A science-toy brand that sells through large toy chains needs a water-driven kangaroo boxing robot kit. Children from ten up build it at the kitchen table, fill it with tap water, and fight a friend's boxer. They hold a controller with both hands, which stands behind the boxer and pushes it about through the tubes. Each hand throws one punch, and the boxer can dodge sideways. Arms must draw back by themselves. The player chooses a straight or a rising punch for each arm, and the fist turns over in the straight one. A hit on the face must tip the head back and leave it there, so that nobody argues.

The child builds and refills it by hand, without tools, glue or batteries. The chains reopen the price every year, so the brand does too.

The maker is a toy moulding shop. It bags parts but assembles nothing, and its toolroom can build only a limited number of moulds with moving cores.

| Item | Target or limit |
|---|---|
| Volume | 60,000 kits a year |
| Price ex works, boxed | US$6.50, tools spread over three years |
| Boxer's height to the ear tips | 200 mm at most |
| Boxer and controller, dry | 230 g at most |
| Full punch | 20 N and 10 mm at the finger, at most |
| Straight punch | reaches 70 mm ahead of the shoulder; fist turns 90° or more |
| Dodge | 15° or more each way |
| Head tips back | at 1 N or less on the snout |
| Tug along the tubes | 20 N |
| Lift by the tail | 10 N |
| Tube, from the brand's stock | polyurethane, 3.6 mm outside, 2.4 mm inside |
| Safety | EN 71-1 |

---

**What one finger has to pay for**

A punch needs enough force at the glove to tip a head, after the return spring and the seals have taken their share. I give the arm a 12 mm crank and a 52° swing, which needs 10.5 mm of ram travel. The finger may give only 10 mm and 20 N.

With equal bores the trigger would travel 10.5 × 1.12 = 11.8 mm, allowing 12% for swelling tubes and caps. That is too long. A 9 mm master bore driving a 7 mm slave brings it to 7.1 mm, and 20 N at the finger becomes 20 × (7/9)² = 12.1 N at the ram.

At full stroke the spring takes about 6 N and drag an estimated 1.6 N. The remaining 4.5 N acts 11.2 mm from the shoulder. At the glove tip, 70 mm out in the rising punch, that is 0.72 N. An 11 mm master would leave only 0.5 N at the ram and about 0.1 N at the glove, so 9 mm stays.

**Getting the arm back**

The arm could be sucked back through its tube, but then the finger would have to pull the trigger out. A second tube per arm would double the filling. A stainless extension spring beside each barrel does the work instead. It has 17 coils of 0.5 mm wire at 0.24 N/mm and pulls about 3 N at rest, against an estimated 1.6 N of drag; the return is to be tested. It hooks on the crank pin and on the saddle that closes the barrel's mouth. A moulded plastic spring would creep, since it is stretched even on the shelf.

**One rod, two punches**

Each forearm hangs on one eyed rod, 37.6 mm between centres. With its upper end on the upper arm, the elbow is locked and the arm swings up as one. With that end on the shoulder truss, the elbow opens by 108° as the arm swings, and the glove tip ends 82 mm ahead of the shoulder. Two separate sets of arm pieces would also give two punches, but at twice the moulds. The rod's pins snap over ledges coned at 30°, so fingers can pull them.

The fist turns by gears: 12 teeth fixed to the upper arm, a 16-tooth idler with crown teeth on its other side, and a 12-tooth pinion on the wrist. The ratio is 12/16 × 16/12 = 1, so the straight punch turns the fist 108°. Module 0.8 keeps the idler, which lies beside the forearm, to 14.6 mm across, and a 25° pressure angle lets 12 teeth run without undercut. The wrist shaft's split end clicks round in the pinion if a child twists the glove.

**Dodging on one tube**

The right grip tilts about 7° each way and works a 13 mm cylinder. An equal one stands in the pelvis and turns the torso through a 10 mm crank, 3.4 mm up or down for 20° of lean. One tube pushes and sucks, so there is no spring to fight. Suction is the weaker way: 0.6 bar on 13 mm gives 8 N, against an estimated 3 N of seal and load. A 9 mm bore would give 3.8 N, which is too close.

The two large caps are therefore 5 mm long and grip an 8 mm button to resist suction; their hold is to be tested.

**A head that keeps the score**

The head tips 40° back on the neck between two stops. A leaf moulded in its carrier, 2.6 mm wide and 1.4 mm thick, clicks into a notch at each end, so a struck head stays down. I aim for release at about 0.5 N upward on the snout, below what the rising punch gives. Each shoulder has three clicks of tilt and three of swivel, again on moulded leaves.

**Legs that roll, and tubes that steer**

Stepping legs would need more circuits and more hands. These legs are rigid, pegged twice at hip and knee, and each foot rolls on a 20.8 mm wheel and two 7 mm rollers. The feet stand 80 mm apart, so a sideways lean keeps the weight between them.

The three tubes are the link to the controller. They are clamped on its base and gathered by a clip. The tail clamps the two punch tubes again, but the waist tube only threads through it, so a tug on that one alone can reach its nozzle in the pelvis. The base clamp flattens each tube by 0.6 mm in a groove that is still 3.7 mm wide. The tail slides up a tapered T-rail until it wedges under a shelf, so lifting seats it harder. At its slot it is two bars of 1.6 × 8 mm; 10 N × 35 mm bends them to about 11 MPa.

**Plastics and moulds**

At 60,000 kits a year and this price, injection moulding is the only sensible way to make the rigid pieces. ABS takes the snaps and press fits, and it comes in the three solid colours. The barrels are polycarbonate, so that a child can see bubbles. A hard 30 N squeeze makes 4.7 bar, and the wall of the 9 mm barrel then sees 0.47 × 4.5 / 1.2 = 1.8 MPa. Their bores have no draft, because the caps must seal over the whole stroke. The caps are pressed in EPDM and parted between the lips, which keeps flash off them.

Most pieces leave a straight-pull mould. Moving cores and core pins are kept for bores that cross the pull or widen inside: barrels, pelvis, trusses, knuckles, forearms and a few more. Rods, gears, pistons, wheels, rollers, soles and shoes serve both sides from one shape. Six pin moulds make all 18 headed pins, and one retainer fits all six nozzles.

Screws would need a driver. The main joints turn on hollow 5.8 mm posts with 0.2 mm of play. A split pin snaps into each post and seats on its end, so it cannot clamp the joint. Most fixed pieces use pegs 0.07 mm oversize in hexagonal sockets, whose flats give before the boss splits. Palm pads and grip strips have rounded or chamfered edges for the hand and for EN 71-1. The trigger's finger scoop is 1.2 mm deep, and alone it would leave only 0.4 mm of the rim's 1.6 mm rounding at its sides, where a child's finger presses at every punch. Its side edges therefore have a 1.2 mm rounding of their own.

**Tubes, filling and refilling**

Besides resin, rubber and silicone oil, only the tube and the spring wire are bought. Each nozzle has a 3.2 mm barb that stretches the 2.4 mm tube by a third, and a fork then slides on from the side and pinches the tube behind it.

The child builds head, arms and torso dry, then caps and oils the cylinders. Each circuit is filled under water: the master full, the slave empty. The filled pairs then go into the pelvis, arms and grips, and the clamps close last. To refill, a fork slides off and the tube is pulled. A bleed port would be quicker, but it would add a seal to every circuit.

**Check against the brief**

- Height: met, 180 mm upright and about 183 mm at full lean, of 200 mm.
- Dry mass: about 190 g estimated, to be weighed.
- Finger travel: met, 7.1 mm of 10 mm. A full punch at 20 N works on paper; cap drag is to be tested.
- Straight punch: met, 82 mm of reach for 70 mm and 108° of fist turn for 90°.
- Dodge: met, 20° each way for 15°; the suction side is to be tested under load.
- Head release: missed for a level push, which meets the nose 3.6 mm below the neck's pivot; the pivot must drop well below it. For an upward push the leaf is aimed at 0.5 N, to be tested.
- 20 N tug: to be tested; the clamp's grip on the tubes is unproven, and the tail must clamp the waist tube too.
- 10 N lift: to be tested; the tail's 11 MPa is low beside ABS's 40 or so, but the rail's fit is unproven and its tolerances must be worked out.
- Stock tube: met, 3.6 mm outside, 2.4 mm inside.
- EN 71-1: to be tested, with the rounded side edges of the trigger's finger scoop among the rest.
- Price: not costed; parts, packing and tools over 180,000 kits must be, before release. Shared pins and pieces, straight-pull moulds and the lack of screws serve it.
- Volume: moulds and processes are chosen for it; cavities and cycle times must be worked out.
- Moving cores: to be counted and agreed with the toolroom.
- Hand building: children's press and pull forces are to be tested.

Some weak spots stay open. The rising punch has little force to spare at the end of its stroke; if drag proves higher, the head's leaf must be thinned. In the straight setting, an arm both tilted up and swung inward rests its glove on the mask, and two arms swung inward can touch gloves. The inward stop must come sooner, unless the brand, still unasked, allows this. Steering is soft, because only tubes join boxer and controller; if they buckle, the clip's spine must grow. Air in a circuit means filling it again.

design.py (build123d, millimetres) builds the pieces and their assembly, and ends with product, the parts list, where each made piece names the folder of its shop programs. Its other words: rolls: how it runs on the floor; cables: drawn only; order: each copy with the way it comes from, and how far; show: about six seconds of the product at work; along: threaded on before the wire is fixed; yearly: how many are made in a year; spec: the ratings, loads, sizes and flows of such a product; drives: what moves each axis; tools: tool points with their payload. Part 1 of 4:

FILE: design.py
"""Hydraulic kangaroo boxer with its twin-grip controller: push-together mouldings and three water circuits.

The boxer faces -y and its left is +x. Handed pieces are drawn as the left one and mirrored.
"""

import math
from functools import cache
from itertools import combinations

from build123d import *


# Moulding and fits
DRAFT = 1
WALL = 1.6
LAND = 2.9  # longest straight wall without draft
PLAY = 0.2  # on the diameter of a pivot, and beside it
TIGHT = 0.07  # on the diameter of a pressed peg
LEAD = 0.3  # lead-in chamfer
CATCH, LEAF = 0.6, 1.2  # how deep a snap catches, and the thickness of its arm
PEG, PEG_BOSS = 2.4, 5  # the pegs that join the mouldings
PEG_CORE = 1  # the trunnion's peg is hollow, so that it gives
CRUSH_RIB, CRUSH_TIPS, CRUSH_BORE = 0.3, 2.98, 3.4  # a crush rib's width, the size between two opposite ribs, and the bore that they stand in
PIN, JOURNAL, SPIGOT = 3, 5.8, 5.6  # the plain pins, and the hollow posts that the main joints and the eyes turn on
SHANK, SNAP, SNAP_BARB, SLIT = 3.1, 7.4, 3.9, 1  # a snap pin: across its legs, from its seat to its barbs, across the barbs, and between its legs
CLICK, CLICK_TIP, CLICK_FLANK = 0.6, 0.5, 55  # a detent's depth, the land on its tooth, and its flanks' slope
TUBE, TUBE_BORE, PINCH = 3.6, 2.4, 0.6  # polyurethane tube of 95 Shore A, and how far a clamp flattens it

SIDE, FRONT, TOP = Plane.YZ, Plane.XZ, Plane.XY  # sketch planes: (y, z) toward +x, (x, z) toward -y, (x, y) toward +z
X, Y, Z = Vector(1, 0, 0), Vector(0, 1, 0), Vector(0, 0, 1)
BOTH = (1, -1)
SLOPE = math.tan(math.radians(DRAFT))


# ---------------------------------------------------------------- features


def polar(centre, radius, angle):
    return centre[0] + radius * math.cos(math.radians(angle)), centre[1] + radius * math.sin(math.radians(angle))


def bearing(a, b):
    return math.degrees(math.atan2(b[1] - a[1], b[0] - a[0]))


def outline(*corners):
    """A closed sketch through corners (u, v); a third number rounds that corner."""
    sketch = Face(Wire.make_polygon([c[:2] for c in corners]))
    for u, v, radius in (c for c in corners if len(c) > 2):
        sketch = sketch.fillet_2d(radius, [sketch.vertices().sort_by_distance((u, v, 0))[0]])
    return sketch


def oblong(u0, u1, v0, v1, radius=0):
    return outline(*[(u, v, radius)[: 3 if radius else 2] for u, v in ((u0, v0), (u1, v0), (u1, v1), (u0, v1))])


def paired(*corners):
    """A sketch that is symmetric about u = 0, from the corners of its right half."""
    return outline(*corners, *[(-c[0], *c[1:]) for c in corners[::-1] if c[0]])


def link(a, b, width, far_width=None):
    """A sketch with round ends about a and b."""
    near, far, way = width / 2, (far_width or width) / 2, bearing(a, b)
    turn = 90 - math.degrees(math.asin((near - far) / math.dist(a, b)))
    ends = [polar(a, near, way + turn), polar(a, near, way + 180), polar(a, near, way - turn), polar(b, far, way - turn), polar(b, far, way), polar(b, far, way + turn)]
    return Face(Wire([Edge.make_three_point_arc(*ends[:3]), Edge.make_line(*ends[2:4]), Edge.make_three_point_arc(*ends[3:]), Edge.make_line(ends[5], ends[0])]))


def arc_slot(centre, radius, start, end, width):
    middle, half = (start + end) / 2, width / 2
    rim = lambda r: [polar(centre, r, a) for a in (start, middle, end)]
    tip = lambda a, way: [polar(centre, radius + half, a), polar(polar(centre, radius, a), half, a + way), polar(centre, radius - half, a)]
    return Face(Wire([Edge.make_three_point_arc(*p) for p in (rim(radius + half), tip(end, 90), rim(radius - half), tip(start, -90))]))


def tapered(sketch, start, end, draft=DRAFT, edge=0, blend=0):
    """An extrusion that narrows from start to end, where its rim is chamfered by edge or rounded by blend."""
    solid = Solid.extrude(Pos(0, 0, start) * sketch, (0, 0, end - start))
    walls = [f for f in solid.faces() if abs(f.normal_at().Z) < 0.5]
    solid = solid.draft(walls, Plane((0, 0, start), z_dir=(0, 0, end - start)), draft)
    rim = solid.faces().sort_by(Axis.Z)[-1 if end > start else 0].edges()
    return solid.chamfer(edge, None, rim) if edge else solid.fillet(blend, rim) if blend else solid


def pad(plane, sketch, low, high, edge=0, blend=0):
    """A drafted extrusion from low to high, widest where it is nearest to the parting plane."""
    waist = min(max(low, 0), high)
    halves = [tapered(sketch, waist, end, edge=edge, blend=blend) for end in (low, high) if end != waist]
    return plane.location * (halves[0].fuse(halves[1]) if halves[1:] else halves[0])


def pocket(plane, sketch, mouth, floor, blend=0):
    return plane.location * tapered(sketch, mouth, floor, blend=blend)


def window(plane, sketch, low, high):
    """A drafted opening from low to high, narrowest where it is nearest to the parting plane."""
    waist = min(max(low, 0), high)
    halves = [tapered(sketch, waist, end, -DRAFT) for end in (low, high) if end != waist]
    return plane.location * (halves[0].fuse(halves[1]) if halves[1:] else halves[0])


def turned(at, way, *profile):
    """A revolve about the line from at along way; the profile lists (distance along it, diameter)."""
    points = [(0, 0, profile[0][0]), *[(d / 2, 0, t) for t, d in profile if d], (0, 0, profile[-1][0])]
    return Plane(at, z_dir=way).location * Solid.revolve(Face(Wire.make_polygon(points)), 360, Axis.Z)


def lying(at, way, *steps):
    """A stepped round that lies in the parting plane; steps are (from, to, diameter), and each shoulder is coned for draft."""
    sizes, profile = [0, *[d for _, _, d in steps], 0], []
    for k, (start, end, d) in enumerate(steps):
        profile += [(start + max(d - sizes[k], 0) * SLOPE, d), (end - max(d - sizes[k + 2], 0) * SLOPE, d)]
    return turned(at, way, (steps[0][0], 0), *profile, (steps[-1][1], 0))


def ram(plane, a, b, *steps):
    """A stepped round bar from a toward b in the parting plane."""
    return lying(plane.from_local_coords(a), plane.from_local_coords(b) - plane.from_local_coords(a), *steps)


def boss(plane, at, d, low, high, edge=LEAD):
    """A drafted round boss, widest where it is nearest to the parting plane."""
    waist = min(max(low, 0), high)
    tip = lambda end, way: [(end - way * edge, d - 2 * SLOPE * abs(end - way * edge - waist)), (end, d - 2 * SLOPE * abs(end - waist) - 2 * edge)][not edge :] if end != waist else []
    return turned(plane.from_local_coords(at), plane.z_dir, *tip(low, -1)[::-1], (waist, d), *tip(high, 1))


def post(plane, sketch, tip, root):
    """A boss or rib that is left standing in a hollow: it widens from its tip toward its root."""
    return plane.location * tapered(sketch, tip, root, -DRAFT)


def disc(at, d):
    return Face(Wire.make_circle(d / 2, Plane(at)))


def bore(plane, at, d, mouth, floor):
    """A drafted blind hole."""
    return turned(plane.from_local_coords(at), plane.z_dir, (mouth, d), (floor, d - 2 * SLOPE * abs(floor - mouth)))


def hole(plane, at, d, low, high):
    """A through hole: a straight land next to the parting plane, drafted beyond it, and a lead-in at each mouth."""
    waist = min(max(low, 0), high)

    def mouth(end, way):
        beyond = way * (end - waist) - LEAD - LAND
        wide = d + 3 * SLOPE * max(beyond, 0)
        return [(waist + way * LAND, d)] * (beyond > 0.05) + [(end - way * LEAD, wide), (end, wide + 2 * LEAD)] if end != waist else [(end, d)]

    return turned(plane.from_local_coords(at), plane.z_dir, *mouth(low, -1)[::-1], *mouth(high, 1))


def peg(at, way, d=PEG, length=LAND - 0.1):
    return turned(at, way, (-0.6, d + TIGHT), (length - LEAD, d + TIGHT), (length, d + TIGHT - 2 * LEAD))


def long_peg(at, way, length, d=PEG):
    """A peg that carries load: it runs on beyond the land, with its socket's draft."""
    tip = d + TIGHT - 3 * SLOPE * (length - LEAD - LAND)
    return turned(at, way, (-0.6, d + TIGHT), (LAND, d + TIGHT), (length - LEAD, tip), (length, tip - 2 * LEAD))


def click(centre, radius, angle, play=0):
    """The sketch of a detent's tooth, or with play of its notch; it points at centre from a rim of that radius."""
    corner = lambda out, s: polar(polar(centre, radius - CLICK - play + out, angle), s * (CLICK_TIP / 2 + play + out / math.tan(math.radians(CLICK_FLANK))), angle + 90)
    return outline(corner(0, -1), corner(CLICK + 0.6, -1), corner(CLICK + 0.6, 1), corner(0, 1))


def socket(at, way, d=PEG, depth=LAND + 0.1):
    """The hole that takes a peg: a hexagon, whose flats give to it without splitting the boss. Deeper than its land it is drafted."""
    cored = [(LAND, d)] * (depth > LAND + 0.4)
    profile = (-0.05, d + LEAD), (0.7 * LEAD, d), *cored, (depth, d - 3 * SLOPE * (depth - LAND) * len(cored))
    hexagons = [Wire.make_polygon([(*polar((0, 0), flats / math.sqrt(3), 60 * k), t) for k in range(6)]) for t, flats in profile]
    return Plane(at, z_dir=way).location * Solid.make_loft(hexagons, ruled=True)


def ribbed_socket(at, way, depth):
    """The hole for a pin that stays under load: four ribs bear on the pin, and crush before the boss splits."""
    ribs = [Plane(at, z_dir=way).location * Box(*across, 3 * depth, mode=Mode.PRIVATE) for across in ((CRUSH_RIB, 2 * CRUSH_BORE), (2 * CRUSH_BORE, CRUSH_RIB))]
    between = turned(at, way, (-0.05, CRUSH_BORE + 2 * SLOPE * depth), (depth, CRUSH_BORE)) - ribs
    return between + turned(at, way, (-0.05, PIN + LEAD), (0.7 * LEAD, CRUSH_TIPS), (depth, CRUSH_TIPS))


def journal(at, way, length, d=JOURNAL):
    """A post that a joint turns on, from its end, where the pin's head seats, along way to its root."""
    return turned(at, way, (0, d - 2 * LEAD), (LEAD, d), (length + 0.3, d + 2 * SLOPE * length))


def journal_bore(at, way, length):
    """The bore that runs on that post."""
    wide = JOURNAL + PLAY + 2 * SLOPE * (length - 2 * LEAD)
    return turned(at, way, (0, JOURNAL + PLAY), (length - LEAD, wide), (length + 0.1, wide + 2 * LEAD))


def snap_throat(cone=0):
    """How deep a snap pin's hole is where it is narrowest."""
    return SNAP - 0.1 - math.tan(math.radians(cone)) * (SNAP_BARB - SHANK) / 2


def snap_hole(at, way, length, cone=0):
    """The hole for a snap pin. It steps out behind the barbs; a ledge that is coned by 30 degrees lets a hand pull the pin with about 10 N."""
    d, wide, ledge = SHANK + 0.1, SNAP_BARB + 0.1, snap_throat()
    return turned(at, way, (-0.05, d + 0.25 + LEAD), (LEAD, d + 0.25), (snap_throat(cone), d), (ledge, wide), (length + 0.1, wide + 2 * SLOPE * (length - ledge)))


def facets(*points):
    """The convex, flat-faced body over these corners."""
    points, planes = [Vector(p) for p in points], {}
    for a, b, c in combinations(points, 3):
        if (normal := (b - a).cross(c - a)).length > 1e-6:
            heights = [(p - a).dot(normal.normalized()) for p in points]
            if min(heights) > -1e-7 or max(heights) < 1e-7:
                planes[tuple(k for k, h in enumerate(heights) if abs(h) < 1e-7)] = normal
    faces = []
    for corners, normal in planes.items():
        plane = Plane(sum((points[k] for k in corners), Vector()) / len(corners), z_dir=normal)
        faces.append(Face(Wire.make_polygon(sorted((points[k] for k in corners), key=lambda p: bearing((0, 0), tuple(plane.to_local_coords(p)))))))
    return Solid(Shell(faces)).fix()


def twinned(*points):
    """Corners with their mirror images across x = 0."""
    return [(s * x, y, z) for x, y, z in points for s in BOTH[: 2 if x else 1]]


def skin(rows, ruled=False):
    """A loft through sections. A section is a closed chain of runs: two points give a line, more a spline."""
    sections = []
    for runs in rows:
        edges = [Edge.make_spline([Vector(p) for p in run], parameters=list(range(len(run)))) if len(run) > 2 else Edge.make_line(*run) for run in runs]
        gaps = [Edge.make_line(a[-1], b[0]) for a, b in zip(runs, [*runs[1:], runs[0]]) if a[-1] != b[0]]
        sections.append(Wire(edges + gaps))
    return Solid.make_loft(sections, ruled)


def block(x0, x1, y0, y1, z0, z1):
    return Solid.make_box(x1 - x0, y1 - y0, z1 - z0, Plane((x0, y0, z0)))


def cut(*tools):
    add(list(tools), mode=Mode.SUBTRACT)


def trim(tool):
    add(tool, mode=Mode.INTERSECT)


def other_hand(piece):
    with BuildPart() as mirrored:
        mirror(piece, Plane.YZ)
    return mirrored.part


# ---------------------------------------------------------------- legs
# Points are (y, z) over the floor. Shin and foot lie about x = FOOT_X, the thigh about x = THIGH_X.

FOOT_X, THIGH_X, COVER_X = 40, 22.6, 28
AXLE, KNEE, CALF, HIP, RUMP = (9.5, 10.4), (-18, 36.8), (-3.5, 35), (8.5, 60), (20, 52.5)
KNEE_X, HIP_X = 29.5, 13  # where shin meets thigh, and thigh meets pelvis
KNEE_PEG, HIP_PEG = 5, 4
WHEEL, WHEEL_BORE, WHEEL_FACES = 2 * AXLE[1], 4.4, (-3.3, 4.3)
ROLLER, ROLLER_WIDTH, ROLLER_AXLE, ROLLER_SPAN = 7, 2.4, 2, 9
TOE_ROLLER, HEEL_ROLLER, HEEL_ROLLER_X = (-18, ROLLER / 2), (45, ROLLER / 2), -2.5
SOLE_LOW, SOLE_TOP = 1.3, 4.8
FOOT_PEGS, SHOE_PEGS, SHOE_PEG_X = (-11, -4.5), (-13.5, -6), 5.4
COIL_FRONT, COIL_REAR, STRUT_X = (11.5, 23.6), (30, 15.5), -7
STRUT_FACE = -3.7  # the strut's hub closes the wheel's axle here
SLEEVE = (31, 8.9), (38.5, 6)  # pegs between strut and fork
THIGH_SLANT = 27  # thigh cover and knee guard lie on this slope, from the knee
COVER_PEGS, GUARD_PEG = ((15.8, 6.4), (21.2, 7.4)), (7.6, 3.2)  # (along the slope, above it)
ON_THIGH = Pos(0, *KNEE) * Rot(THIGH_SLANT, 0, 0)


@cache
def make_shin_left():
    inner, arm = KNEE_X - FOOT_X, WHEEL_FACES[1] + PLAY
    ankle, spur = (-3.5, 20.5), (3.2, 22.6)
    with BuildPart() as shin:
        add(pad(SIDE, outline((-21.4, 7.5), (-21.4, 9.2), (-17.5, 9.4), (-11, 12.4), (-8.5, 18), (-8.5, 23), (-4, 25.5), (3, 25), (4, 18), (-1.5, SOLE_TOP), (-13.9, SOLE_TOP), (-14.6, 7.5)), -2.1, 2.1))
        add([pad(SIDE, link((y, z), (y - 0.9, z + 1.5), 1.2), -2.8, 2.8) for y, z in ((-16.6, 9), (-14.5, 10), (-12.4, 11))])  # laces
        add(pad(SIDE, outline((-11.6, 12.7), (-10.4, 17, 1.5), (-7, 18.4), (-2, 18.4), (-2, 12.7)), -5.6, 6.6, edge=0.5))  # cuff
        add([boss(SIDE, ankle, 7.4, -4.6, 5.4, 0.6), boss(SIDE, spur, 5, -6.5, 3.8, 0.5)])
        add(pad(SIDE, link((-4, 15.4), (1, 12), 4.6), 0, arm))
        cut(bore(SIDE, AXLE, WHEEL + 1.3, -8, arm))  # room for the wheel
        add([ram(SIDE, KNEE, (-6.5, 22), (3, 10.5, 4.4), (10.5, 11.7, 5.6), (11.7, 16, 3.4), (16, 17.4, 5.4), (17.4, 20, 4)), ram(SIDE, CALF, spur, (3, 8, 4.4), (8, 9, 5.4), (9, 12.5, 3.4))])
        add([pad(SIDE, link(CALF, (-10, 38.5), 6), -1.5, 1.5), pad(SIDE, link(KNEE, (-10, 38.5), 4.6), -1.2, 1.2)])
        add([boss(SIDE, KNEE, 8.6, inner, 2.5, 0.5), boss(SIDE, CALF, 9.6, inner, 3, 0.5)])
        add([pad(SIDE, link(spur, COIL_FRONT, 3.4, 4.2), -1.4, 1.4), boss(SIDE, COIL_FRONT, 4, STRUT_FACE, 1.8), peg((STRUT_FACE, *COIL_FRONT), -X)])
        # the arm outside the wheel, and the axle that it carries
        add(pad(SIDE, link((-4, 15.4), (1, 12), 4.4), arm, arm + 2.4))
        add(pad(SIDE, link((1.2, 11.8), AXLE, 5, 6), arm, arm + 2.8, edge=0.5))
        add([boss(SIDE, (1.2, 11.8), 4.2, arm + 1, arm + 3.8), boss(SIDE, AXLE, 5.2, arm + 1, arm + 5)])
        add([turned((0, *AXLE), X, (STRUT_FACE, WHEEL_BORE - PLAY - 0.28), (arm + 0.5, WHEEL_BORE - PLAY)), peg((STRUT_FACE, *AXLE), -X, PIN)])
        add([peg((0, y, SOLE_TOP), -Z) for y in FOOT_PEGS])
        cut(*[socket((inner, *at), X, KNEE_PEG, 11.2) for at in (KNEE, CALF)])
        cut(pocket(SIDE, outline((-9.7, 14), (-9, 16.4), (-3.6, 16.4), (-3.6, 14)), -5.7, 3.6), bore(SIDE, ankle, 4.4, -4.7, 3.4), bore(SIDE, spur, 2.2, -6.6, 1.6))
        cut(bore(SIDE, AXLE, 2.2, arm + 5.1, arm - 1), bore(SIDE, (1.2, 11.8), 1.8, arm + 3.9, arm + 2), bore(SIDE, CALF, 6.4, 3.1, 2.6), bore(SIDE, CALF, 1.6, 2.7, 2), bore(SIDE, KNEE, 5.6, 2.6, 2.1), bore(SIDE, KNEE, 1.6, 2.2, 1.7))
    return shin.part


@cache
def make_thigh_left():
    knee_face, hip_face, clip = KNEE_X - THIGH_X, HIP_X - THIGH_X, COVER_X - THIGH_X
    slope = Plane(ON_THIGH * SIDE.location)
    with BuildPart() as thigh:
        add([pad(SIDE, link((-12, 39), HIP, 4.4), -2, 2), pad(SIDE, link(HIP, RUMP, 3.4), -1.4, 1.4), pad(SIDE, outline(KNEE, CALF, (-1, 42), (-5, 46)), -1.3, 1.3)])
        add(ram(SIDE, RUMP, (-3, 41), (3, 8, 3.6), (8, 10, 6), (10, 12, 3.6), (12, 13.5, 5.6), (13.5, 26, 4.4)))
        add([boss(SIDE, HIP, 13, hip_face, 1.6, 0.6), boss(SIDE, RUMP, 9, hip_face, 2.6, 0.5), boss(SIDE, KNEE, 9.4, -2.2, knee_face, 0.5), boss(SIDE, CALF, 9, -1.7, knee_face, 0.5)])
        add([peg((knee_face, *at), X, KNEE_PEG) for at in (KNEE, CALF)])
        # the loop that shows between cover and guard, and the pegs for both
        add([post(slope, oblong(10.85, 13.35, 1.05, 5), -2.2, clip - 2.5), pad(slope, outline((10.8, 1), (10.8, 6.1), (6.8, 6.1), (6.2, 8.4, 0.8), (13.4, 11.4, 0.8), (13.4, 1)), clip - 2.6, clip + 2.6, edge=0.4)])
        for along, above in (*COVER_PEGS, GUARD_PEG):
            add([pad(slope, oblong(along - 2, along + 2, above - 4.6, above), -1.8, 1.8), ON_THIGH * peg((0, along, above), Z)])
        cut(window(slope, outline((9.6, 7.3), (9.6, 8.4), (12.1, 9.4), (12.1, 7.3)), clip - 2.6, clip + 2.7))
        for at, d in ((HIP, 9.6), (RUMP, 6)):
            cut(bore(SIDE, at, d, 2.7, hip_face + LAND), socket((hip_face, *at), X, HIP_PEG))
        cut(*[bore(SIDE, at, d, -2.9, knee_face - WALL) for at, d in ((KNEE, 6.2), (CALF, 5.8))], *[bore(SIDE, at, 2.4, 0, knee_face + 1.5) for at in (KNEE, CALF)])
    return thigh.part


def arch(along, top, half, drop, crown):
    """A section of a leg cover: a crowned top, two sloping flanks, and the wall under them."""
    outer = [(-crown, along, top - 0.5), (0, along, top), (crown, along, top - 0.5)]
    inner = [(x * 0.93, y, z - WALL) for x, y, z in outer[::-1]]
    flank = lambda s: [(s * half, along, top - drop), (s * (half + 0.1), along, top - drop - 2), (s * (half - 1.3), along, top - drop - 2), (s * (half - 1.4), along, top - drop - 0.7)]
    right, left = flank(1), flank(-1)[::-1]
    return [outer, right[:2], right[2:], inner, left[:2], left[2:]]


@cache
def make_thigh_cover_left():
    inboard = THIGH_X - COVER_X
    rows = [(9, 8.7, 11.6, 3.2, 6.5), (15, 11.1, 12, 3.8, 6.8), (22, 12, 12.2, 4.2, 7), (29, 11.2, 12, 4, 7), (36, 8.4, 11.4, 3, 6.8)]  # along, top, half width, drop, crown
    with BuildPart() as cover:
        shell = add(skin([arch(*row) for row in rows])).solid()
        trim(pad(TOP, outline((-14, 13.5), (-9.5, 10.2), (-3, 10.2), (-3, 13.8), (3, 13.8), (3, 10.2), (9.5, 10.2), (14, 13.5), (14, 31), (9.5, 35.2, 3), (-2.9, 35.2, 1.5), (-2.9, 24.5, 3.5), (-14, 24.5)), 0, 14))
        for along, above in COVER_PEGS:
            stud = post(TOP, disc((inboard, along), PEG_BOSS - 0.3), above, 14)
            add([stud & block(-20, 20, 0, 40, 0, above + 3.2), stud & Pos(0, 0, -WALL / 2) * shell])
        cut(*[socket((inboard, along, above), Z) for along, above in COVER_PEGS])
    return cover.part


@cache
def make_knee_guard_left():
    along, above = GUARD_PEG
    inboard = THIGH_X - COVER_X
    with BuildPart() as guard:
        add(facets(*twinned((7.4, -0.6, 4.4), (7.2, -0.4, 6), (6.8, 3.5, 7.4), (6.6, 9.9, 8.4), (11.6, 4.2, 4.6), (11.5, 9.9, 5.2), (11.8, 4, 2.2), (11.8, 10, 2.2))))
        cut(facets(*twinned((6.4, 3.6, 5.8), (6.2, 11, 7), (10.2, 5, 3.9), (10.1, 11, 4.4), (10.3, 4.9, 1), (10.3, 11, 1), (6.5, 2, 1))))
        cut(turned((0, 0, 0), X, (-13, 9.8), (13, 9.8)), window(TOP, oblong(-2.9, 2.9, 5.8, 11), 0, 10))
        add(pocket(TOP, oblong(inboard - 2.4, inboard + 2.3, along - 2.4, along + 1.8, 1), above + 3.9, above))
        cut(socket((inboard, along, above), Z), *[pocket(TOP, oblong(s * 4 - 0.8, s * 4 + 0.8, 0.8, 2.8), 9, 6.5) for s in BOTH])
    return guard.part


@cache
def make_sole():
    with BuildPart() as sole:
        plan = paired((8.6, -27.8, 4.5), (8.6, 5.5, 1), (5.2, 5.5), (5.2, -1.8))
        add(TOP.offset(SOLE_TOP).location * tapered(plan, 0, SOLE_LOW - SOLE_TOP, 6))
        add([facets(*[(s * x, y, z) for x in (5.25, 8.55) for y, z in ((-2.2, SOLE_TOP - 0.4), (4.4, SOLE_TOP - 0.4), (0.6, 7), (4, 7))]) for s in BOTH])  # heel counters
        y, z = TOE_ROLLER
        cut(window(TOP.offset(SOLE_TOP), oblong(-ROLLER_WIDTH / 2 - PLAY, ROLLER_WIDTH / 2 + PLAY, y - 3.8, y + 3.8), -4, 0.1))
        cut(Solid.extrude(SIDE.offset(-ROLLER_SPAN / 2 - PLAY) * link((y, z), (y, z + 3), ROLLER_AXLE + PLAY), X * (ROLLER_SPAN + 2 * PLAY)))
        cut(*[socket((x, y, SOLE_TOP), -Z, depth=3.6) for x, y in [*[(0, y) for y in FOOT_PEGS], *[(s * SHOE_PEG_X, y) for s in BOTH for y in SHOE_PEGS]]])
        cut(*[pocket(TOP, oblong(-3.4, 3.4, y, y + 0.9), SOLE_LOW - 0.1, SOLE_LOW + 0.5) for y in (-25.2, -23.6, -8.2)])  # tread
    return sole.part


@cache
def make_shoe():
    floor = TOP.offset(SOLE_TOP)
    with BuildPart() as shoe:
        add(pad(floor, paired((7.7, -26.6, 4), (7.7, -2.4)), 0, 4.3, edge=0.9))
        add(facets(*twinned((7.4, -18, 7), (6.4, -18, 8.9), (7.3, -11.5, 10.2), (5.6, -11.5, 12.3), (7.3, -2.6, 9.8), (5.8, -2.7, 11.4), (7.4, -2.5, 7))))  # instep
        add(facets(*twinned((8.1, -13.4, SOLE_TOP), (8.1, -11.6, SOLE_TOP), (7.9, -13, 10), (7.9, -11.8, 10.4), (5.8, -13, 12.1), (5.8, -11.8, 12.5))))  # strap
        cut(window(floor, oblong(-3.1, 3.1, -21.8, 0, 0.8), 0, 9))
        add([peg((s * SHOE_PEG_X, y, SOLE_TOP), -Z) for s in BOTH for y in SHOE_PEGS])
    return shoe.part


@cache
def make_heel_wheel():
    low, high = WHEEL_FACES
    with BuildPart() as wheel:
        add(boss(SIDE, (0, 0), WHEEL, low, high, 1))
        cut(turned((0, 0, 0), X, (low, 15.6), (low + 1, 14), (0, 13.8), (high - 1, 14), (high, 15.6)))
        add([boss(SIDE, (0, 0), 7.2, low, high), *[pad(SIDE, link(polar((0, 0), 3, a), polar((0, 0), 7.5, a), 1.5), -2, 2.6) for a in (50, 170, 290)]])
        cut(hole(SIDE, (0, 0), WHEEL_BORE, low, high))
    return wheel.part


@cache
def make_roller():
    with BuildPart() as roller:
        add([boss(SIDE, (0, 0), ROLLER, -ROLLER_WIDTH / 2, ROLLER_WIDTH / 2, 0.5), boss(SIDE, (0, 0), ROLLER_AXLE, -ROLLER_SPAN / 2, ROLLER_SPAN / 2)])
    return roller.part


@cache
def make_heel_strut_left():
    plane, face, seam = SIDE.offset(STRUT_X), STRUT_FACE - STRUT_X, HEEL_ROLLER_X - STRUT_X
    coil = math.dist(COIL_FRONT, COIL_REAR)
    with BuildPart() as strut:
        add([boss(plane, AXLE, 11, -3.6, face, 0.7), boss(plane, AXLE, 7.4, -4.6, -1, 0.5)])
        add([pad(plane, link(a, b, w), -t, t) for a, b, w, t in (((13, 12.6), (29, 10.6), 1.8, 2), ((13, 8.4), (29, 7.8), 1.8, 2), ((13, 10.5), (29, 9.2), 3.4, 0.7), ((10, 14), COIL_FRONT, 2.6, 1.3), ((30.5, 10.5), COIL_REAR, 2.6, 1.3))])
        add([boss(plane, COIL_FRONT, 5.6, -2, face), boss(plane, COIL_REAR, 5, -2, 2)])
        # the coil is moulded solid, as rings on a core
        add([ram(plane, COIL_FRONT, COIL_REAR, (1.5, coil - 1.5, 3)), *[ram(plane, COIL_FRONT, COIL_REAR, (t, t + 1.2, 6.2)) for t in (3.6 + 2.35 * k for k in range(6))]])
        add([pad(plane, link(*SLEEVE, 6.8, 6.4), -2, seam, edge=0.8), pad(plane, link(SLEEVE[1], HEEL_ROLLER, 6, 5.4), -1.6, seam - ROLLER_WIDTH / 2 - PLAY)])
        cut(bore(plane, HEEL_ROLLER, ROLLER + 0.8, seam + 0.1, seam - ROLLER_WIDTH / 2 - PLAY), hole(plane, HEEL_ROLLER, ROLLER_AXLE + PLAY, -1.6, seam - ROLLER_WIDTH / 2 - PLAY))
        cut(*[socket((HEEL_ROLLER_X, *at), -X, depth=5) for at in SLEEVE], pocket(plane, link((33.9, 7.8), (35.6, 7.1), 1.8), seam + 0.1, -0.4))
        cut(socket((STRUT_FACE, *AXLE), -X, PIN, 5.2), socket((STRUT_FACE, *COIL_FRONT), -X, depth=5.4), hole(plane, COIL_REAR, 1.8, -2, 2), bore(plane, AXLE, 3, -4.7, -3.6))
    return strut.part


@cache
def make_strut_fork_left():
    plane, gap = SIDE.offset(HEEL_ROLLER_X), ROLLER_WIDTH / 2 + PLAY
    with BuildPart() as fork:
        add([pad(plane, link(*SLEEVE, 6.8, 6.4), 0, 4.3, edge=1.4), pad(plane, link(SLEEVE[1], HEEL_ROLLER, 5.8, 5.4), gap, 4, edge=0.5)])
        cut(bore(plane, HEEL_ROLLER, ROLLER + 0.8, -0.1, gap), hole(plane, HEEL_ROLLER, ROLLER_AXLE + PLAY, gap, 4))
        add([long_peg((HEEL_ROLLER_X, *at), -X, 4.8) for at in SLEEVE])
    return fork.part


# ---------------------------------------------------------------- cylinders and pins
# A barrel lies along -y from the floor of its bore. A piston lies along -y from the face of its cap.

SLAVE_BORE, MASTER_BORE, WAIST_BORE = 7, 9, 13
SLAVE_DEPTH, MASTER_DEPTH, WAIST_DEPTH = 22.5, 26.5, 22
BARREL_WALL, BARREL_END = 1.2, 1.4
NOZZLE, NOZZLE_BORE, NOZZLE_ROOT, NOZZLE_LENGTH = 3, 1, 4.6, 5  # under the tube
ROOT_WAIST = 4.35  # the root is dovetailed, so that its retainer stays on it
NOZZLE_TIP, BARB, BARB_LENGTH = TUBE_BORE - 0.1, 3.2, 2.4  # the tip enters the tube freely, and the barb stretches it by a third
SIDE_PORT, SUMP = 1.2, 2.4  # a side nozzle opens this far from the bore's floor, and no cap comes nearer to that than SUMP
CAP, LIP, FLANGE = 4, 0.25, 1.5  # length of a rubber cap, how far its lips stand over the bore's wall, and the piston's flanges
NECK, BUTTON = 1.2, 1.3  # lengths of the knob that a cap is stretched over
LARGE_CAP, LARGE_NECK = 5, 2.4  # the waist's caps are longer, for their knobs pull them against the suction
LARGE_KNOB, KNOB_LEAD = (8, 5.6), 0.7  # across their button and its neck, and the button's lead-in
RETAINER, JAWS, JAW_GAP = 1.8, 1.6, 3.8  # heights of a retainer's seat and jaws, whose gap squeezes the stretched tube's wall by a fifth
PORT_ROOT = 2.2  # the length of a nozzle's root under its retainer
CAP_HEAD, CAP_HEAD_LENGTH = 7.4, 4.4


def barrel(bore, depth):
    return lying((0, 0, 0), -Y, (-BARREL_END, depth, bore + 2 * BARREL_WALL))


def barrel_bore(bore, depth):
    return turned((0, 0, 0), -Y, (0, bore), (depth - 0.6, bore), (depth + 0.01, bore + 0.4))


def floor_pip():
    """Stops a large cap before it covers the port."""
    return turned((0, 0, 0), -Y, (-0.5, 3), (SUMP, 2.6))


def nozzle(at, way, root):
    """A nozzle whose root, which takes the retainer, ends root mm from at."""
    tip = root + NOZZLE_LENGTH
    return turned(at, way, (0, ROOT_WAIST), (root - RETAINER, ROOT_WAIST), (root - 0.05, NOZZLE_ROOT), (root, NOZZLE + 0.5), (root + 0.25, NOZZLE), (tip - BARB_LENGTH - 0.1, NOZZLE), (tip - BARB_LENGTH, BARB), (tip - 0.9, NOZZLE), (tip, NOZZLE_TIP))


def nozzle_bore(at, way, root):
    return turned(at, way, (-1.5, NOZZLE_BORE - 0.04), (root + NOZZLE_LENGTH, NOZZLE_BORE))


def side_port(bore):
    """Where a side nozzle leaves its barrel, its way, and the length of its root."""
    return Vector(0, -SIDE_PORT, -bore / 2 - 0.3), -Z, BARREL_WALL + PORT_ROOT


def cap_sizes(bore):
    """A cap's length, how far from its face the knob's neck starts, the diameters of button and neck, and the button's lead-in."""
    if bore == WAIST_BORE:
        return LARGE_CAP, LARGE_CAP - LARGE_NECK, *LARGE_KNOB, KNOB_LEAD
    return CAP, CAP - NECK, 0.46 * bore, 0.46 * bore - 1.2, 0


def piston_head(bore, guide):
    """The knob for the cap, the flange behind it, and a guide flange that ends guide mm from the cap's face."""
    length, neck, knob, stem, lead = cap_sizes(bore)
    head = lying((0, 0, 0), -Y, (neck - BUTTON, neck, knob), (neck, length, stem), (length, length + FLANGE, bore - PLAY))
    if lead:
        head = head.chamfer(lead, None, [head.edges().filter_by(GeomType.CIRCLE).sort_by(Axis.Y)[-1]])
    return [head, lying((0, 0, 0), -Y, (guide - FLANGE, guide, bore - PLAY))]


def cross_rod(width, start, end, web=1.8):
    return [pad(SIDE, oblong(-end, -start, -width / 2, width / 2), -web / 2, web / 2), pad(SIDE, oblong(-end, -start, -web / 2, web / 2), -width / 2, width / 2)]


def piston_cap(bore):
    """A double cup of 50 Shore A, run in silicone oil: the front lip seals pressure and the rear one suction.

    The lips bend into their grooves, and bear on the wall with 3 N in the two small bores and 4 N in the large one.
    """
    length, neck, knob, stem, lead = cap_sizes(bore)
    lip = bore + 2 * LIP
    cup = [(0, bore - 2.8), (1.1, bore - 2.6), (1.1, bore - 2), (0.2, lip - 0.9), (0.2, lip), (0.5, lip), (1.6, bore - 0.6)]
    with BuildPart() as cap:
        add(turned((0, 0, 0), -Y, *cup, *[(length - t, d) for t, d in cup[::-1]]))
        cut(turned((0, 0, 0), -Y, *[(neck - BUTTON, knob - 2 * lead)] * (lead > 0), (neck - BUTTON + lead, knob), (neck, knob), (neck, stem), (length, stem)))
    return cap.part


@cache
def make_small_cap():
    return piston_cap(SLAVE_BORE)


@cache
def make_medium_cap():
    return piston_cap(MASTER_BORE)


@cache
def make_large_cap():
    return piston_cap(WAIST_BORE)


@cache
def make_tube_retainer():
    """A fork that goes on from the side once the tube is home: its seat snaps round the nozzle's root, and its jaws pinch the tube behind the barb."""
    half, high = JAW_GAP / 2, RETAINER + JAWS
    with BuildPart() as retainer:
        add(pad(TOP, outline((-3.7, -3.8, 0.8), (8.7, -3.8, 3.4), (8.7, 3.8, 3.4), (-3.7, 3.8, 0.8)), 0, high, edge=0.4))
        slot = outline((-4, -half - 0.6), (-2.2, -half), (6.7, -half, half - 0.1), (6.7, half, half - 0.1), (-2.2, half), (-4, half + 0.6))
        cut(window(TOP.offset(RETAINER), slot, -RETAINER, JAWS), turned((0, 0, 0), Z, (0, ROOT_WAIST - 0.03), (RETAINER, NOZZLE_ROOT - 0.03)))
    return retainer.part


def pin_shank(d, length):
    """A shank along -x; it is tight in a hole of its nominal size."""
    return peg((0, 0, 0), -X, d, length)


def snap_shank(seat=0):
    """A split shank along -x from its seat, flat on two sides. Its legs give 0.35 each, a strain of 1.4%."""
    end = SNAP + 1.6
    shank = turned((-seat, 0, 0), -X, (-0.6, SHANK), (SNAP, SHANK), (SNAP, SNAP_BARB), (SNAP + 0.3, SNAP_BARB), (end, SHANK))
    flats = pad(TOP, oblong(-seat - end - 1, 1, -3, 3), -0.75, 0.75)
    return (shank & flats) - window(TOP, link((-seat - 1.4, 0), (-seat - end - 1, 0), SLIT), -2, 2)


def plain_pin(d, length, head, height=1.2):
    with BuildPart() as pin:
        add([turned((0, 0, 0), X, (0, 0), (0.04, head), (height - LEAD, head), (height - 0.04, head - 2 * LEAD), (height, 0)), pin_shank(d, length)])
    return pin.part


# ---------------------------------------------------------------- pelvis and tail
# The pelvis's origin is on the waist barrel's axis, level with the hips.

PELVIS = Vector(0, 6.5, HIP[1])
WAIST_Z, WAIST_CRANK, LEAN = 24, 10, 20  # the torso's pivot over the hips, its crank, and the lean each way
WAIST_STROKE = WAIST_CRANK * math.sin(math.radians(LEAN))  # each way
WAIST_REST = SUMP + WAIST_STROKE  # a large cap from its floor, with the torso upright
BARREL_TOP, BARREL_LIP = 9.4, 18
BARREL_FLOOR = BARREL_TOP - WAIST_DEPTH
COLUMN = 8
BELT_PEGS = [(s * 10.8, z) for s in BOTH for z in (5.4, -7.5)]
BELT_WINDOW = (-2, 3.6)
SPINE_FRONT, SPINE_BACK = 8.8, 19.7
TAIL_Y, TAIL_Z = 15, 7.5
RAIL_WEB, RAIL_FLANGE, RAIL_FACES, RAIL_LOW = 1.7, 3.5, (-2.6, -0.6, 1.6), -8  # the tail's T-rail: half widths, its faces along y, and its lower end
EYE, EYE_FACE = 9, 1.7  # across the eyes of the two large pistons, and from the waist barrel's axis to each end of the crank's stud
TAIL_FORK, TAIL_SPREAD, TAIL_ARM = 34, 62, 27  # from the tail's root to its fork; the branches' angle and length
TAIL_HIGH, TAIL_TUBE, TAIL_LEDGE, TAIL_LEVER_PEGS = 4, 22, -3.9, (8, 15)


def pelvis_half(way):
    """The half of the barrel's seat, and of the collar over it, that lies toward way along y."""
    seat = WAIST_BORE + 2 * BARREL_WALL + 0.1
    shell = lying((0, 0, 0), Z, (-7.2, 6.4, seat + 2 * WALL), (6.4, BARREL_TOP + WALL + 0.3, BARREL_LIP + 3.2))
    room = lying((0, 0, 0), Z, (-10, BARREL_TOP - FLANGE - 0.2, seat), (BARREL_TOP - FLANGE - 0.2, BARREL_TOP + 0.2, BARREL_LIP + 0.3))
    guide = pocket(FRONT, oblong(-COLUMN / 2 - PLAY, COLUMN / 2 + PLAY, 8, 13), 0, -way * (COLUMN / 2 + PLAY))
    return shell & block(-20, 20, min(0, 20 * way), max(0, 20 * way), -20, 20), room, guide


def tail_rail(more=0):
    """A tapered T in the tail's frame. The tail slides up it until it wedges under the shelf."""
    root, neck, back = RAIL_FACES
    section = paired((RAIL_WEB + more, root - 1), (RAIL_WEB + more, neck - more), (RAIL_FLANGE + more, neck - more), (RAIL_FLANGE + more, back + more))
    return pocket(TOP, section, TAIL_HIGH + 0.1, RAIL_LOW - 0.1)


@cache
def make_pelvis():
    shell, room, guide = pelvis_half(1)
    hip, rump = [(y - PELVIS.Y, z - PELVIS.Z) for y, z in (HIP, RUMP)]
    with BuildPart() as pelvis:
        add(shell & post(FRONT, oblong(-14, 14, -14, BARREL_TOP + WALL - 0.2), 0, -12))
        for s in BOTH:
            add([pad(FRONT, oblong(s * 8.6, s * (HIP_X - 0.05), -6, 8), -4.4, 0), pad(FRONT, oblong(s * 8.7, s * HIP_X, -10.4, -4.6), -16.2, 0)])
            add([peg((s * (HIP_X - 0.2), *at), X * s, HIP_PEG, LAND + 0.2) for at in (hip, rump)])
        add([pad(FRONT, paired((5.6, -2), (5.6, 11), (4, WAIST_Z)), -SPINE_FRONT - 2.4, -SPINE_FRONT), boss(FRONT, (0, WAIST_Z), 9.4, -SPINE_BACK, -SPINE_FRONT)])
        low, shelf, root, back = TAIL_Z + RAIL_LOW, TAIL_Z + TAIL_HIGH, TAIL_Y + RAIL_FACES[0], TAIL_Y + RAIL_FACES[2]
        add([Pos(0, TAIL_Y, TAIL_Z) * tail_rail(TIGHT / 2) & pad(FRONT, oblong(-5, 5, low, shelf + 1), -back - 1, -SPINE_FRONT), pad(FRONT, oblong(-4.2, 4.2, low - 0.3, shelf + 2.2), -root, -SPINE_FRONT)])
        add([pad(FRONT, oblong(-3.9, 3.9, shelf - 0.05, shelf + 2), -back - 0.2, -SPINE_FRONT), pad(FRONT, oblong(-0.8, 0.8, shelf + 1, WAIST_Z - 3), -TAIL_Y, -SPINE_FRONT)])
        add(pad(FRONT, oblong(-5.8, 5.8, -2.2, 10.4), -SPINE_FRONT - 0.5, -4))
        cut(room, guide, journal_bore((0, SPINE_BACK + PLAY, WAIST_Z), -Y, SPINE_BACK + PLAY - SPINE_FRONT))
        cut(*[socket((x, 0, z), Y) for x, z in BELT_PEGS])
    return pelvis.part


@cache
def make_belt():
    shell, room, guide = pelvis_half(-1)
    with BuildPart() as belt:
        add([shell, lying((0, 0, 0), Z, (5.4, 9.6, 23.4)) & block(-20, 20, -20, 0, 0, 20)])
        add(facets(*twinned((8.2, -5, 5.6), (6, -11.4, 5.6), (4.4, -10.4, -6), (6.6, -5, -7))))  # apron
        add([pad(FRONT, oblong(x - 1.4, x + 1.4, 5.8, 10.2), 7, 11.6 - abs(x) * 0.15 + (x == 0) * 0.8, edge=0.4) for x in (-6.2, 0, 6.2)])  # buckle and loops
        add([pad(FRONT, oblong(s * 8.6, s * (HIP_X - 0.2), -10, 8), 0, 2.6, edge=0.6) for s in BOTH])
        cut(room, guide, window(FRONT, oblong(-BELT_WINDOW[1], BELT_WINDOW[1], *BELT_WINDOW), 0, 13))
        add([peg((x, 0, z), Y) for x, z in BELT_PEGS])
    return belt.part


@cache
def make_waist_barrel():
    with BuildPart() as part:
        add([lying((0, 0, 0), -Y, (-BARREL_END, WAIST_DEPTH - FLANGE, WAIST_BORE + 2 * BARREL_WALL), (WAIST_DEPTH - FLANGE, WAIST_DEPTH, BARREL_LIP)), nozzle(*side_port(WAIST_BORE))])
        add(pad(SIDE, oblong(BARREL_FLOOR - BELT_WINDOW[1] + PLAY, BARREL_FLOOR - BELT_WINDOW[0] - PLAY, WAIST_BORE / 2 - 0.5, WAIST_BORE / 2 + 2.6), -BELT_WINDOW[1] + PLAY, BELT_WINDOW[1] - PLAY))  # key, in the belt's window
        cut(barrel_bore(WAIST_BORE, WAIST_DEPTH) - floor_pip(), nozzle_bore(*side_port(WAIST_BORE)))
    return part.part


@cache
def make_waist_piston():
    """Drawn along -y like every piston; it stands upright, with its slotted eye to the right."""
    eye, guide = WAIST_Z - BARREL_FLOOR - WAIST_REST, WAIST_DEPTH - WAIST_REST - WAIST_STROKE
    with BuildPart() as piston:
        add([*piston_head(WAIST_BORE, guide), pad(TOP, oblong(-COLUMN / 2, COLUMN / 2, -eye - 4, -LARGE_CAP - 0.6), -COLUMN / 2, COLUMN / 2, edge=0.6)])
        add(pad(TOP, link((-WAIST_CRANK, -eye), (-6.5, -eye), EYE), PLAY - EYE_FACE, EYE_FACE - PLAY))
        cut(window(TOP, link((-WAIST_CRANK - 0.2, -eye), (-WAIST_CRANK + 1, -eye), SPIGOT + PLAY), -2, 2))
        cut(*[pocket(TOP, oblong(-2.4, 2.4, -end, -start), -COLUMN / 2 - 0.1, 2.4) for start, end in ((LARGE_CAP + FLANGE + 0.4, guide - FLANGE - 0.4), (guide + 0.4, eye + 2.4))])
    return piston.part


def tail_branch(side):
    """The frame of a branch: y runs along it from the fork."""
    return Pos(0, TAIL_FORK, 0) * Rot(0, 0, -side * TAIL_SPREAD)


@cache
def make_tail():
    front = RAIL_FACES[0] + 0.1
    with BuildPart() as tail:
        add([pad(TOP, paired((5.9, front), (5.9, 4.6), (3.6, 9), (3.6, TAIL_FORK - 3), (4.2, TAIL_FORK + 2), (4.2, TAIL_FORK + 19.6, 3)), -TAIL_HIGH, TAIL_HIGH)])
        add(pad(TOP, oblong(-5.9, 5.9, front, 3.8), RAIL_LOW, 0))
        for s in BOTH:
            add([tail_branch(s) * pad(TOP, oblong(-3.4, 3.4, 0, TAIL_ARM, 1), -TAIL_HIGH, TAIL_HIGH), tail_branch(s) * facets(*[(x * k, y, z) for x in (-1, 1) for k, y, z in ((3.3, 12, -3), (3.3, TAIL_ARM - 0.1, -3), (3.1, 19, -8.5), (3.1, TAIL_ARM - 1, -8.5))])])
        cut(tail_rail(), window(TOP, link((0, 6), (0, TAIL_FORK - 3), 4), -5, 5), window(TOP, link((0, TAIL_FORK + 3), (0, TAIL_FORK + 15), TUBE + 1), -5, 5))
        for s in BOTH:
            notch = Solid.extrude(SIDE.offset(-5) * link((TAIL_TUBE, 0), (TAIL_TUBE, 6), TUBE + 0.1, TUBE + 0.5), X * 10)
            cut(*[tail_branch(s) * tool for tool in (notch, pocket(TOP, oblong(-1.9, 1.9, 6.5, TAIL_ARM - 2.4), -9, -3.2), *[socket((0, y, TAIL_HIGH), -Z, depth=6) for y in TAIL_LEVER_PEGS])])
            cut(*[tail_branch(s) * tool for tool in (pocket(TOP, oblong(-1.8, 1.8, 10.4, 12.6), TAIL_HIGH + 0.1, -2), pocket(TOP, oblong(-2, 2, TAIL_ARM - 1.1, TAIL_ARM + 1), -9, TAIL_LEDGE))])
    return tail.part


@cache
def make_tail_lever():
    """Lies on a branch of the tail, and pinches the tube in its notch."""
    plane = TOP.offset(TAIL_HIGH)
    tube_arch = Solid.extrude(SIDE.offset(-6) * link((TAIL_TUBE, 0), (TAIL_TUBE, -3), TUBE + 0.8, TUBE + 1.2), X * 12)
    with BuildPart() as lever:
        add([pad(plane, oblong(-3.2, 3.2, 5.6, 19, 1), 0, 2, edge=0.6), pad(plane, oblong(-4.8, 4.8, 17, TAIL_ARM + 2.2, 2), 0, 2.6, edge=0.6)])
        add(pad(plane, oblong(-3, 3, TAIL_TUBE - 1.5, TAIL_TUBE + 1.5), TUBE / 2 - PINCH - TAIL_HIGH, 0))
        add(facets(*twinned((4.3, 21, TAIL_HIGH + 2.4), (4.1, TAIL_ARM + 1.4, TAIL_HIGH + 2.4), (3.6, TAIL_ARM + 1, TAIL_HIGH + 3.8), (3.7, TAIL_ARM - 0.6, TAIL_HIGH + 3.8))))  # thumb rest
        add([pad(plane, oblong(s * 3.55, s * 4.75, 18, TAIL_ARM - 0.4), -4.6, 0) - tube_arch for s in BOTH])  # skirts
        # its hook snaps into the branch's end, and is moulded through a window
        inner = TAIL_ARM + 0.1
        add(pad(plane, oblong(-2.8, 2.8, inner, inner + LEAF + 0.3), TAIL_LEDGE - TAIL_HIGH - 2.2, 0))
        cut(pocket(plane, oblong(-1.9, 1.9, TAIL_ARM - CATCH - 0.5, inner + 0.4), 4, TAIL_LEDGE - TAIL_HIGH - 0.05))
        add(Solid.extrude(SIDE.offset(-1.5) * outline((inner + 0.6, TAIL_LEDGE - 0.05), (TAIL_ARM - CATCH, TAIL_LEDGE - 0.05), (TAIL_ARM - CATCH, TAIL_LEDGE - 0.5), (inner + 0.6, TAIL_LEDGE - 2.1)), X * 3))
        add([long_peg((0, y, TAIL_HIGH), -Z, 5) for y in TAIL_LEVER_PEGS])
        cut(window(plane, oblong(-1.6, 1.6, 10.2, 12.8), 0, 3))
    return lever.part


# ---------------------------------------------------------------- torso
# The torso's origin is midway between the shoulders' tilt axes.

TORSO = Vector(0, 3, 114.5)
TILT_X, TILT_STEP, TILT_POST = 17, 22.5, 4
SWIVEL_X, SWIVEL_STEP = 25.5, 25
FRAME_GAP, FRAME = 3.5, 2.6  # half the room between the chest frames, and their thickness
TILT_SECTOR, TILT_LEAF, TILT_ROOT = 7, 1.8, -12.5  # the tilt's notched rim, and its leaf, which holds about 0.1 N m
TILT_LEAF_X = TILT_X - TILT_SECTOR - 0.3 - TILT_LEAF
TILT_STUD, STUD_WIDTH = (4.9, 148, 172), 2.6  # the stop: its radius, and the angles that it spans
FRAME_POSTS = [(s * 3.4, -14) for s in BOTH]
PLATE_PEGS, PLATE_SEAT = ((6.5, -7.5), (11.5, -13)), 9

COLLAR_PEGS, COLLAR_SEAT = [(s * 2.6, 5.6) for s in BOTH], 9
NECK_PEGS = (5.5, -4)
WAIST_ON_TORSO = PELVIS.Z + WAIST_Z - TORSO.Z
TONGUE_BACK, TONGUE = PELVIS.Y + SPINE_FRONT - PLAY - TORSO.Y, 4
PIVOT_END = Vector(0, PELVIS.Y + SPINE_BACK + PLAY - TORSO.Y, WAIST_ON_TORSO)  # the ends of the waist's two posts
CRANK_END = Vector(-WAIST_CRANK, PELVIS.Y - EYE_FACE - TORSO.Y, WAIST_ON_TORSO)
NECK_PIVOT, NECK_END, NECK_NOSE, NOD = (4.5, 24.5), (30, 6.5), 3.6, 40
POD_PEGS, POD_SEAT = ((12.6, 1), (24.4, 1)), 2
NECK_HUB, NOD_STOP = 3.6, 4  # half the width of the neck's hub, and how far above the pivot its lugs stop the head


def frame_outline(*shoulder):
    return paired((6, 9.6, 1), *shoulder, (20.6, -5, 2), (17, -13, 2), (13, -18.6, 2))


@cache
def make_chest_frame():
    plane, face = FRONT.offset(FRAME_GAP), FRAME_GAP + FRAME
    with BuildPart() as frame:
        add(pad(plane, frame_outline((13, 8.4), (19, 7.4, 2), (20.6, 2, 2)), 0, FRAME))
        for s in BOTH:
            add(facets(*[(s * x, -y, z) for x, y, z in ((5.4, 5, 8.6), (18.6, 5, 7), (20.2, 5, -2), (5.4, 5, -2), (5.8, 11.4, 3.6), (16.5, 10, 4.4), (19.4, 9.6, -1.2), (5.8, 12.4, -1.6))]))  # collar bone
            add([boss(plane, (s * 16.6, 0.6), 5.4, 2, 7.6, 0.6), pad(plane, oblong(s * 17.6, s * 19.2, -10.6, -6), 1, 7.4)])
            add([boss(plane, (s * x, z), PEG_BOSS, 1, PLATE_SEAT - FRAME_GAP) for x, z in PLATE_PEGS])
        add([facets(*twinned((1.3, -5, 2), (1.3, -5, -18), (1.1, -12.6, 1), (1.1, -14.2, -5), (1.1, -13.8, -12), (1.1, -10, -17.6))), pad(plane, link(*COLLAR_PEGS, PEG_BOSS), 1, COLLAR_SEAT - FRAME_GAP)])
        for s in BOTH:
            radius, start, end = TILT_STUD
            slot = arc_slot((TILT_X, 0), radius, start, end + 2 * TILT_STEP, STUD_WIDTH + 0.05)
            cut(pocket(plane, slot if s > 0 else slot.mirror(Plane.YZ), -0.1, 5), socket((s * TILT_X, -FRAME_GAP, 0), -Y, PIN, 5.6))
            cut(pocket(plane, outline((s * 7, 0), (s * 9.6, 0), (s * 9.6, 4.6), (s * 7, 4.6)), -0.1, 5.2), pocket(plane, outline((s * 9.6, 6.2), (s * 15.4, 5.8), (s * 13.4, 4.1), (s * 11.4, 4.1)), 10, 3.4))
            cut(*[socket((s * x, -PLATE_SEAT, z), Y, depth=4) for x, z in PLATE_PEGS], bore(plane, (s * 16.6, 0.6), 2.4, 7.7, 7))
        cut(*[socket((x, -COLLAR_SEAT, z), Y, depth=4) for x, z in COLLAR_PEGS], *[socket((x, -FRAME_GAP, z), -Y) for x, z in FRAME_POSTS])
    return frame.part


@cache
def make_back_frame():
    back = FRAME_GAP + FRAME
    plane, tongue, reach = FRONT.offset(-back), FRONT.offset(-TONGUE_BACK), TONGUE_BACK + TORSO.Y - PELVIS.Y - EYE_FACE
    crank, front, tendon = (-WAIST_CRANK, WAIST_ON_TORSO), FRAME + 2 * FRAME_GAP, plane.offset(-3.9)
    pivot = PIVOT_END.Y - TONGUE_BACK
    with BuildPart() as frame:
        add(pad(plane, frame_outline((9.6, 8.6), (14.6, 4.6), (20.6, 2.2, 2)), 0, FRAME))
        add(plane.location * tapered(paired((6.2, -15), (6.2, -18.8), (5.1, -21)), 0, back - TONGUE_BACK, 0.6))
        add([pad(tongue.offset(TONGUE), sketch, -TONGUE, 0) for sketch in (link((0, -21), (0, WAIST_ON_TORSO), 11, 9.6), link(crank, (0, WAIST_ON_TORSO), 8.2))])
        add(boss(tongue, crank, 7.6, 1, reach))
        add([journal(PIVOT_END, -Y, pivot), journal(CRANK_END, Y, 2 * EYE_FACE, SPIGOT - 0.05)])
        add(pad(plane, link((0, NECK_PEGS[0]), (0, NECK_PEGS[1]), PEG_BOSS), -1.4, 0))
        for s in BOTH:
            add([ram(tendon, (s * 5, 14), (s * 17, 8), (0, 3, 4.4), (3, 10, 3.4), (10, 14.5, 4.8)), pad(plane, oblong(s * 4.6, s * 7.2, 8, 12.6), 0, 2), facets(*[(s * x, y, z + d) for y, d in ((back - 0.2, 0), (back + 4.1, 0.1)) for x in (4.5 - d, 7.3 + d) for z in (9.9, 12.8)])])
            # the tilt detent: a leaf with a tooth that clicks into the knuckle
            inner, outer, deep = s * TILT_LEAF_X, s * (TILT_LEAF_X + TILT_LEAF), FRAME + 5
            cut(window(plane, oblong(inner - s * 1.6, outer + s * 2.2, TILT_ROOT, 3, 0.5), 0, FRAME + 0.1))
            add([pad(plane, oblong(inner, outer, TILT_ROOT - 1, 1.3), 0, deep), pad(plane, oblong(inner - s, outer + s, TILT_ROOT - 2.6, TILT_ROOT - 0.1), FRAME, deep + 0.1)])
            add(pad(plane, click((s * TILT_X, 0), TILT_SECTOR + 0.02, 90 + 90 * s, 0.06), 0, deep - 0.2))
            add([boss(plane, (s * TILT_X, 0), TILT_POST, FRAME, front, 0), long_peg((s * TILT_X, -FRAME_GAP, 0), -Y, 5.2, PIN)])
        add([*[boss(plane, at, 4, FRAME, front, 0) for at in FRAME_POSTS], *[peg((x, -FRAME_GAP, z), -Y, length=2.4) for x, z in FRAME_POSTS]])
        cut(*[socket((0, back + 1.4, z), -Y) for z in NECK_PEGS], *[bore(plane, (s * TILT_X, 0), 1.8, -0.1, FRAME + 3) for s in BOTH])
        cut(snap_hole(PIVOT_END, -Y, pivot + TONGUE), snap_hole(CRANK_END, Y, reach + 2 * EYE_FACE))
    return frame.part


def chest_section(z, front, edge, reach):
    """A level section of a chest plate: from the breastbone, round to its edge."""
    outer = [(1.6, -front, z), (0.42 * reach, -front + 0.3, z), (0.8 * reach, -0.55 * front - 0.45 * edge - 1, z), (reach, -edge, z)]
    inner = [(reach - WALL, -edge + 0.4, z), (0.8 * reach - 0.9, -0.55 * front - 0.45 * edge + 0.5, z), (0.42 * reach, -front + 2, z), (1.6, -front + 1.8, z)]
    return [outer, inner]


@cache
def make_chest_plate_left():
    rows = [(-21.5, 11, 6.8, 16.6), (-17, 13.8, 6.8, 19), (-11, 15.2, 6.8, 21), (-5, 15.3, 6.8, 21.6), (1.5, 14.4, 6.8, 21.4)]  # height, front, edge, reach
    with BuildPart() as plate:
        add(skin([chest_section(*row) for row in rows]))
        trim(pad(FRONT, outline((1.7, -20.6), (13, -20.2, 3), (23, -13), (23, -3.2), (12.4, -2.6), (11.6, -0.6), (7, -0.8), (6, -2.8), (4.6, 0.8), (2.6, 0.8), (1.7, -4)), 6, 17))
        cut(window(FRONT, oblong(17.3, 19.5, -10.9, -5.7, 0.4), 0, 17))
        add([turned((x, -PLATE_SEAT, z), -Y, (0, 3.6), (reach, 3.8)) for (x, z), reach in zip(PLATE_PEGS, (5.2, 4))])
        add([long_peg((x, -PLATE_SEAT, z), Y, 3.8) for x, z in PLATE_PEGS])
    return plate.part


@cache
def make_collar():
    """The white neck tendons."""
    plane = FRONT.offset(COLLAR_SEAT + 1.2)
    with BuildPart() as collar:
        add(pad(plane, link(*COLLAR_PEGS, 5), -1.2, 1.6, edge=0.5))
        for s in BOTH:
            add([ram(plane, (s * 2.6, 6.5), (s * 7, 13.5), (1, 4, 2.4), (4, 8.5, 3.6)), boss(plane, (s * 7, 13.2), 4.4, -1.8, 1.8, 0.5), ram(plane, (s * 7, 13.2), (s * 14, 10), (0, 3.4, 2.4), (3.4, 8, 3.8))])
            cut(bore(plane, (s * 2.6, 5.6), 1.6, 1.7, 0.6))
        add([pad(plane, link((-7, 13.2), (7, 13.2), 1.6), -0.8, 0.8), *[peg((x, -COLLAR_SEAT, z), Y) for x, z in COLLAR_PEGS]])
    return collar.part


@cache
def make_neck():
    """The strut behind the head. The head stops on the flat below its round nose and on the lugs above, and clicks into the nose's two notches."""
    seat, (y, z) = FRAME_GAP + FRAME + 1.4, NECK_PIVOT
    lean = polar(NECK_PIVOT, NECK_NOSE - 0.05, 180 - NOD)
    lug = polar(polar(NECK_PIVOT, NECK_NOSE - 1.2, 180 - NOD), NOD_STOP, 90 - NOD)
    apex = (y - NECK_NOSE, z + (NECK_NOSE - 0.2) * math.tan(math.radians(NOD / 2)), NECK_NOSE - 0.3)
    with BuildPart() as neck:
        add(pad(SIDE, outline(apex, polar(lean, NOD_STOP, 90 - NOD), (NECK_END[0] + 1, NECK_END[1] + 2.6), (NECK_END[0] - 1, -2.4, 2), (15, -7, 2), (seat, -7), (seat, 15), (y - NECK_NOSE, z - 6)), -POD_SEAT, POD_SEAT))
        add(pad(SIDE, link(NECK_PIVOT, lug, 5.7, 2.45), -NECK_HUB, NECK_HUB))
        add([boss(SIDE, NECK_END, 5.6, -POD_SEAT - 0.1, POD_SEAT + 0.1), *[peg((0, seat, z), -Y) for z in NECK_PEGS], *[peg((s * POD_SEAT, *at), X * s) for s in BOTH for at in POD_PEGS]])
        cut(window(SIDE, outline((10.5, 6, 1), (21, 6, 1), (10.5, 15, 1)), -3, 3), hole(SIDE, NECK_END, 2.2, -POD_SEAT - 0.1, POD_SEAT + 0.1))
        cut(*[tool for s in BOTH for tool in (socket((s * LAND, *NECK_PIVOT), X * -s, PIN, LAND), bore(SIDE, NECK_PIVOT, PIN + 0.55, s * (NECK_HUB + 0.1), s * (LAND - 0.1)))])
        cut(*[window(SIDE, click(NECK_PIVOT, NECK_NOSE, 180 - angle, 0.02), -POD_SEAT - 0.1, POD_SEAT + 0.1) for angle in (0, NOD)])
    return neck.part


@cache
def make_back_pod_left():
    plane, wide = SIDE.offset(POD_SEAT + 0.15), 8.4
    with BuildPart() as pod:
        add(pad(plane, outline((9.2, 9.4), (23.4, 9), (27.8, 4.6), (27.8, -5), (23.4, -12), (9.2, -12)), 0, wide, edge=1.5))
        cut(pocket(plane, outline((10.8, 7.7), (22.7, 7.4), (26.2, 3.9), (26.2, -4.5), (22.6, -10.4), (10.8, -10.4)), -0.1, wide - 2.6), pocket(plane, link((18.4, 1), (18.4, -14), 8), wide + 0.1, wide - 1.2))
        add([post(SIDE, disc(at, PEG_BOSS - 0.4), POD_SEAT, POD_SEAT + wide - 2) for at in POD_PEGS])
        cut(*[socket((POD_SEAT, *at), X, depth=6) for at in POD_PEGS])
    return pod.part


# ---------------------------------------------------------------- head
# The head's origin is in the middle of the mask's rim.

HEAD = Vector(0, TORSO.Y + NECK_PIVOT[0] - NECK_NOSE - WALL, 143)
HEAD_PIVOT = (TORSO.Y + NECK_PIVOT[0] - HEAD.Y, TORSO.Z + NECK_PIVOT[1] - HEAD.Z)
MASK_PEGS = [(s * 14, -3) for s in BOTH]
NOSE_PEGS, NOSE_SEAT = [(s * 2.1, -7.6) for s in BOTH], 30.3
EAR_SLANT, EAR_PEG, EAR_SEAT = 50, 11, 4.4  # an ear's rim lies on this slope; its peg is this far along it, and this far inside the mask
HEAD_FORK, HEAD_EYE = 6.4, PIN + TIGHT + PLAY
NOD_LEAF = (1.3, 11, 1.4)  # half width, length and thickness of the head's catch, which lets go at about 0.5 N on the snout
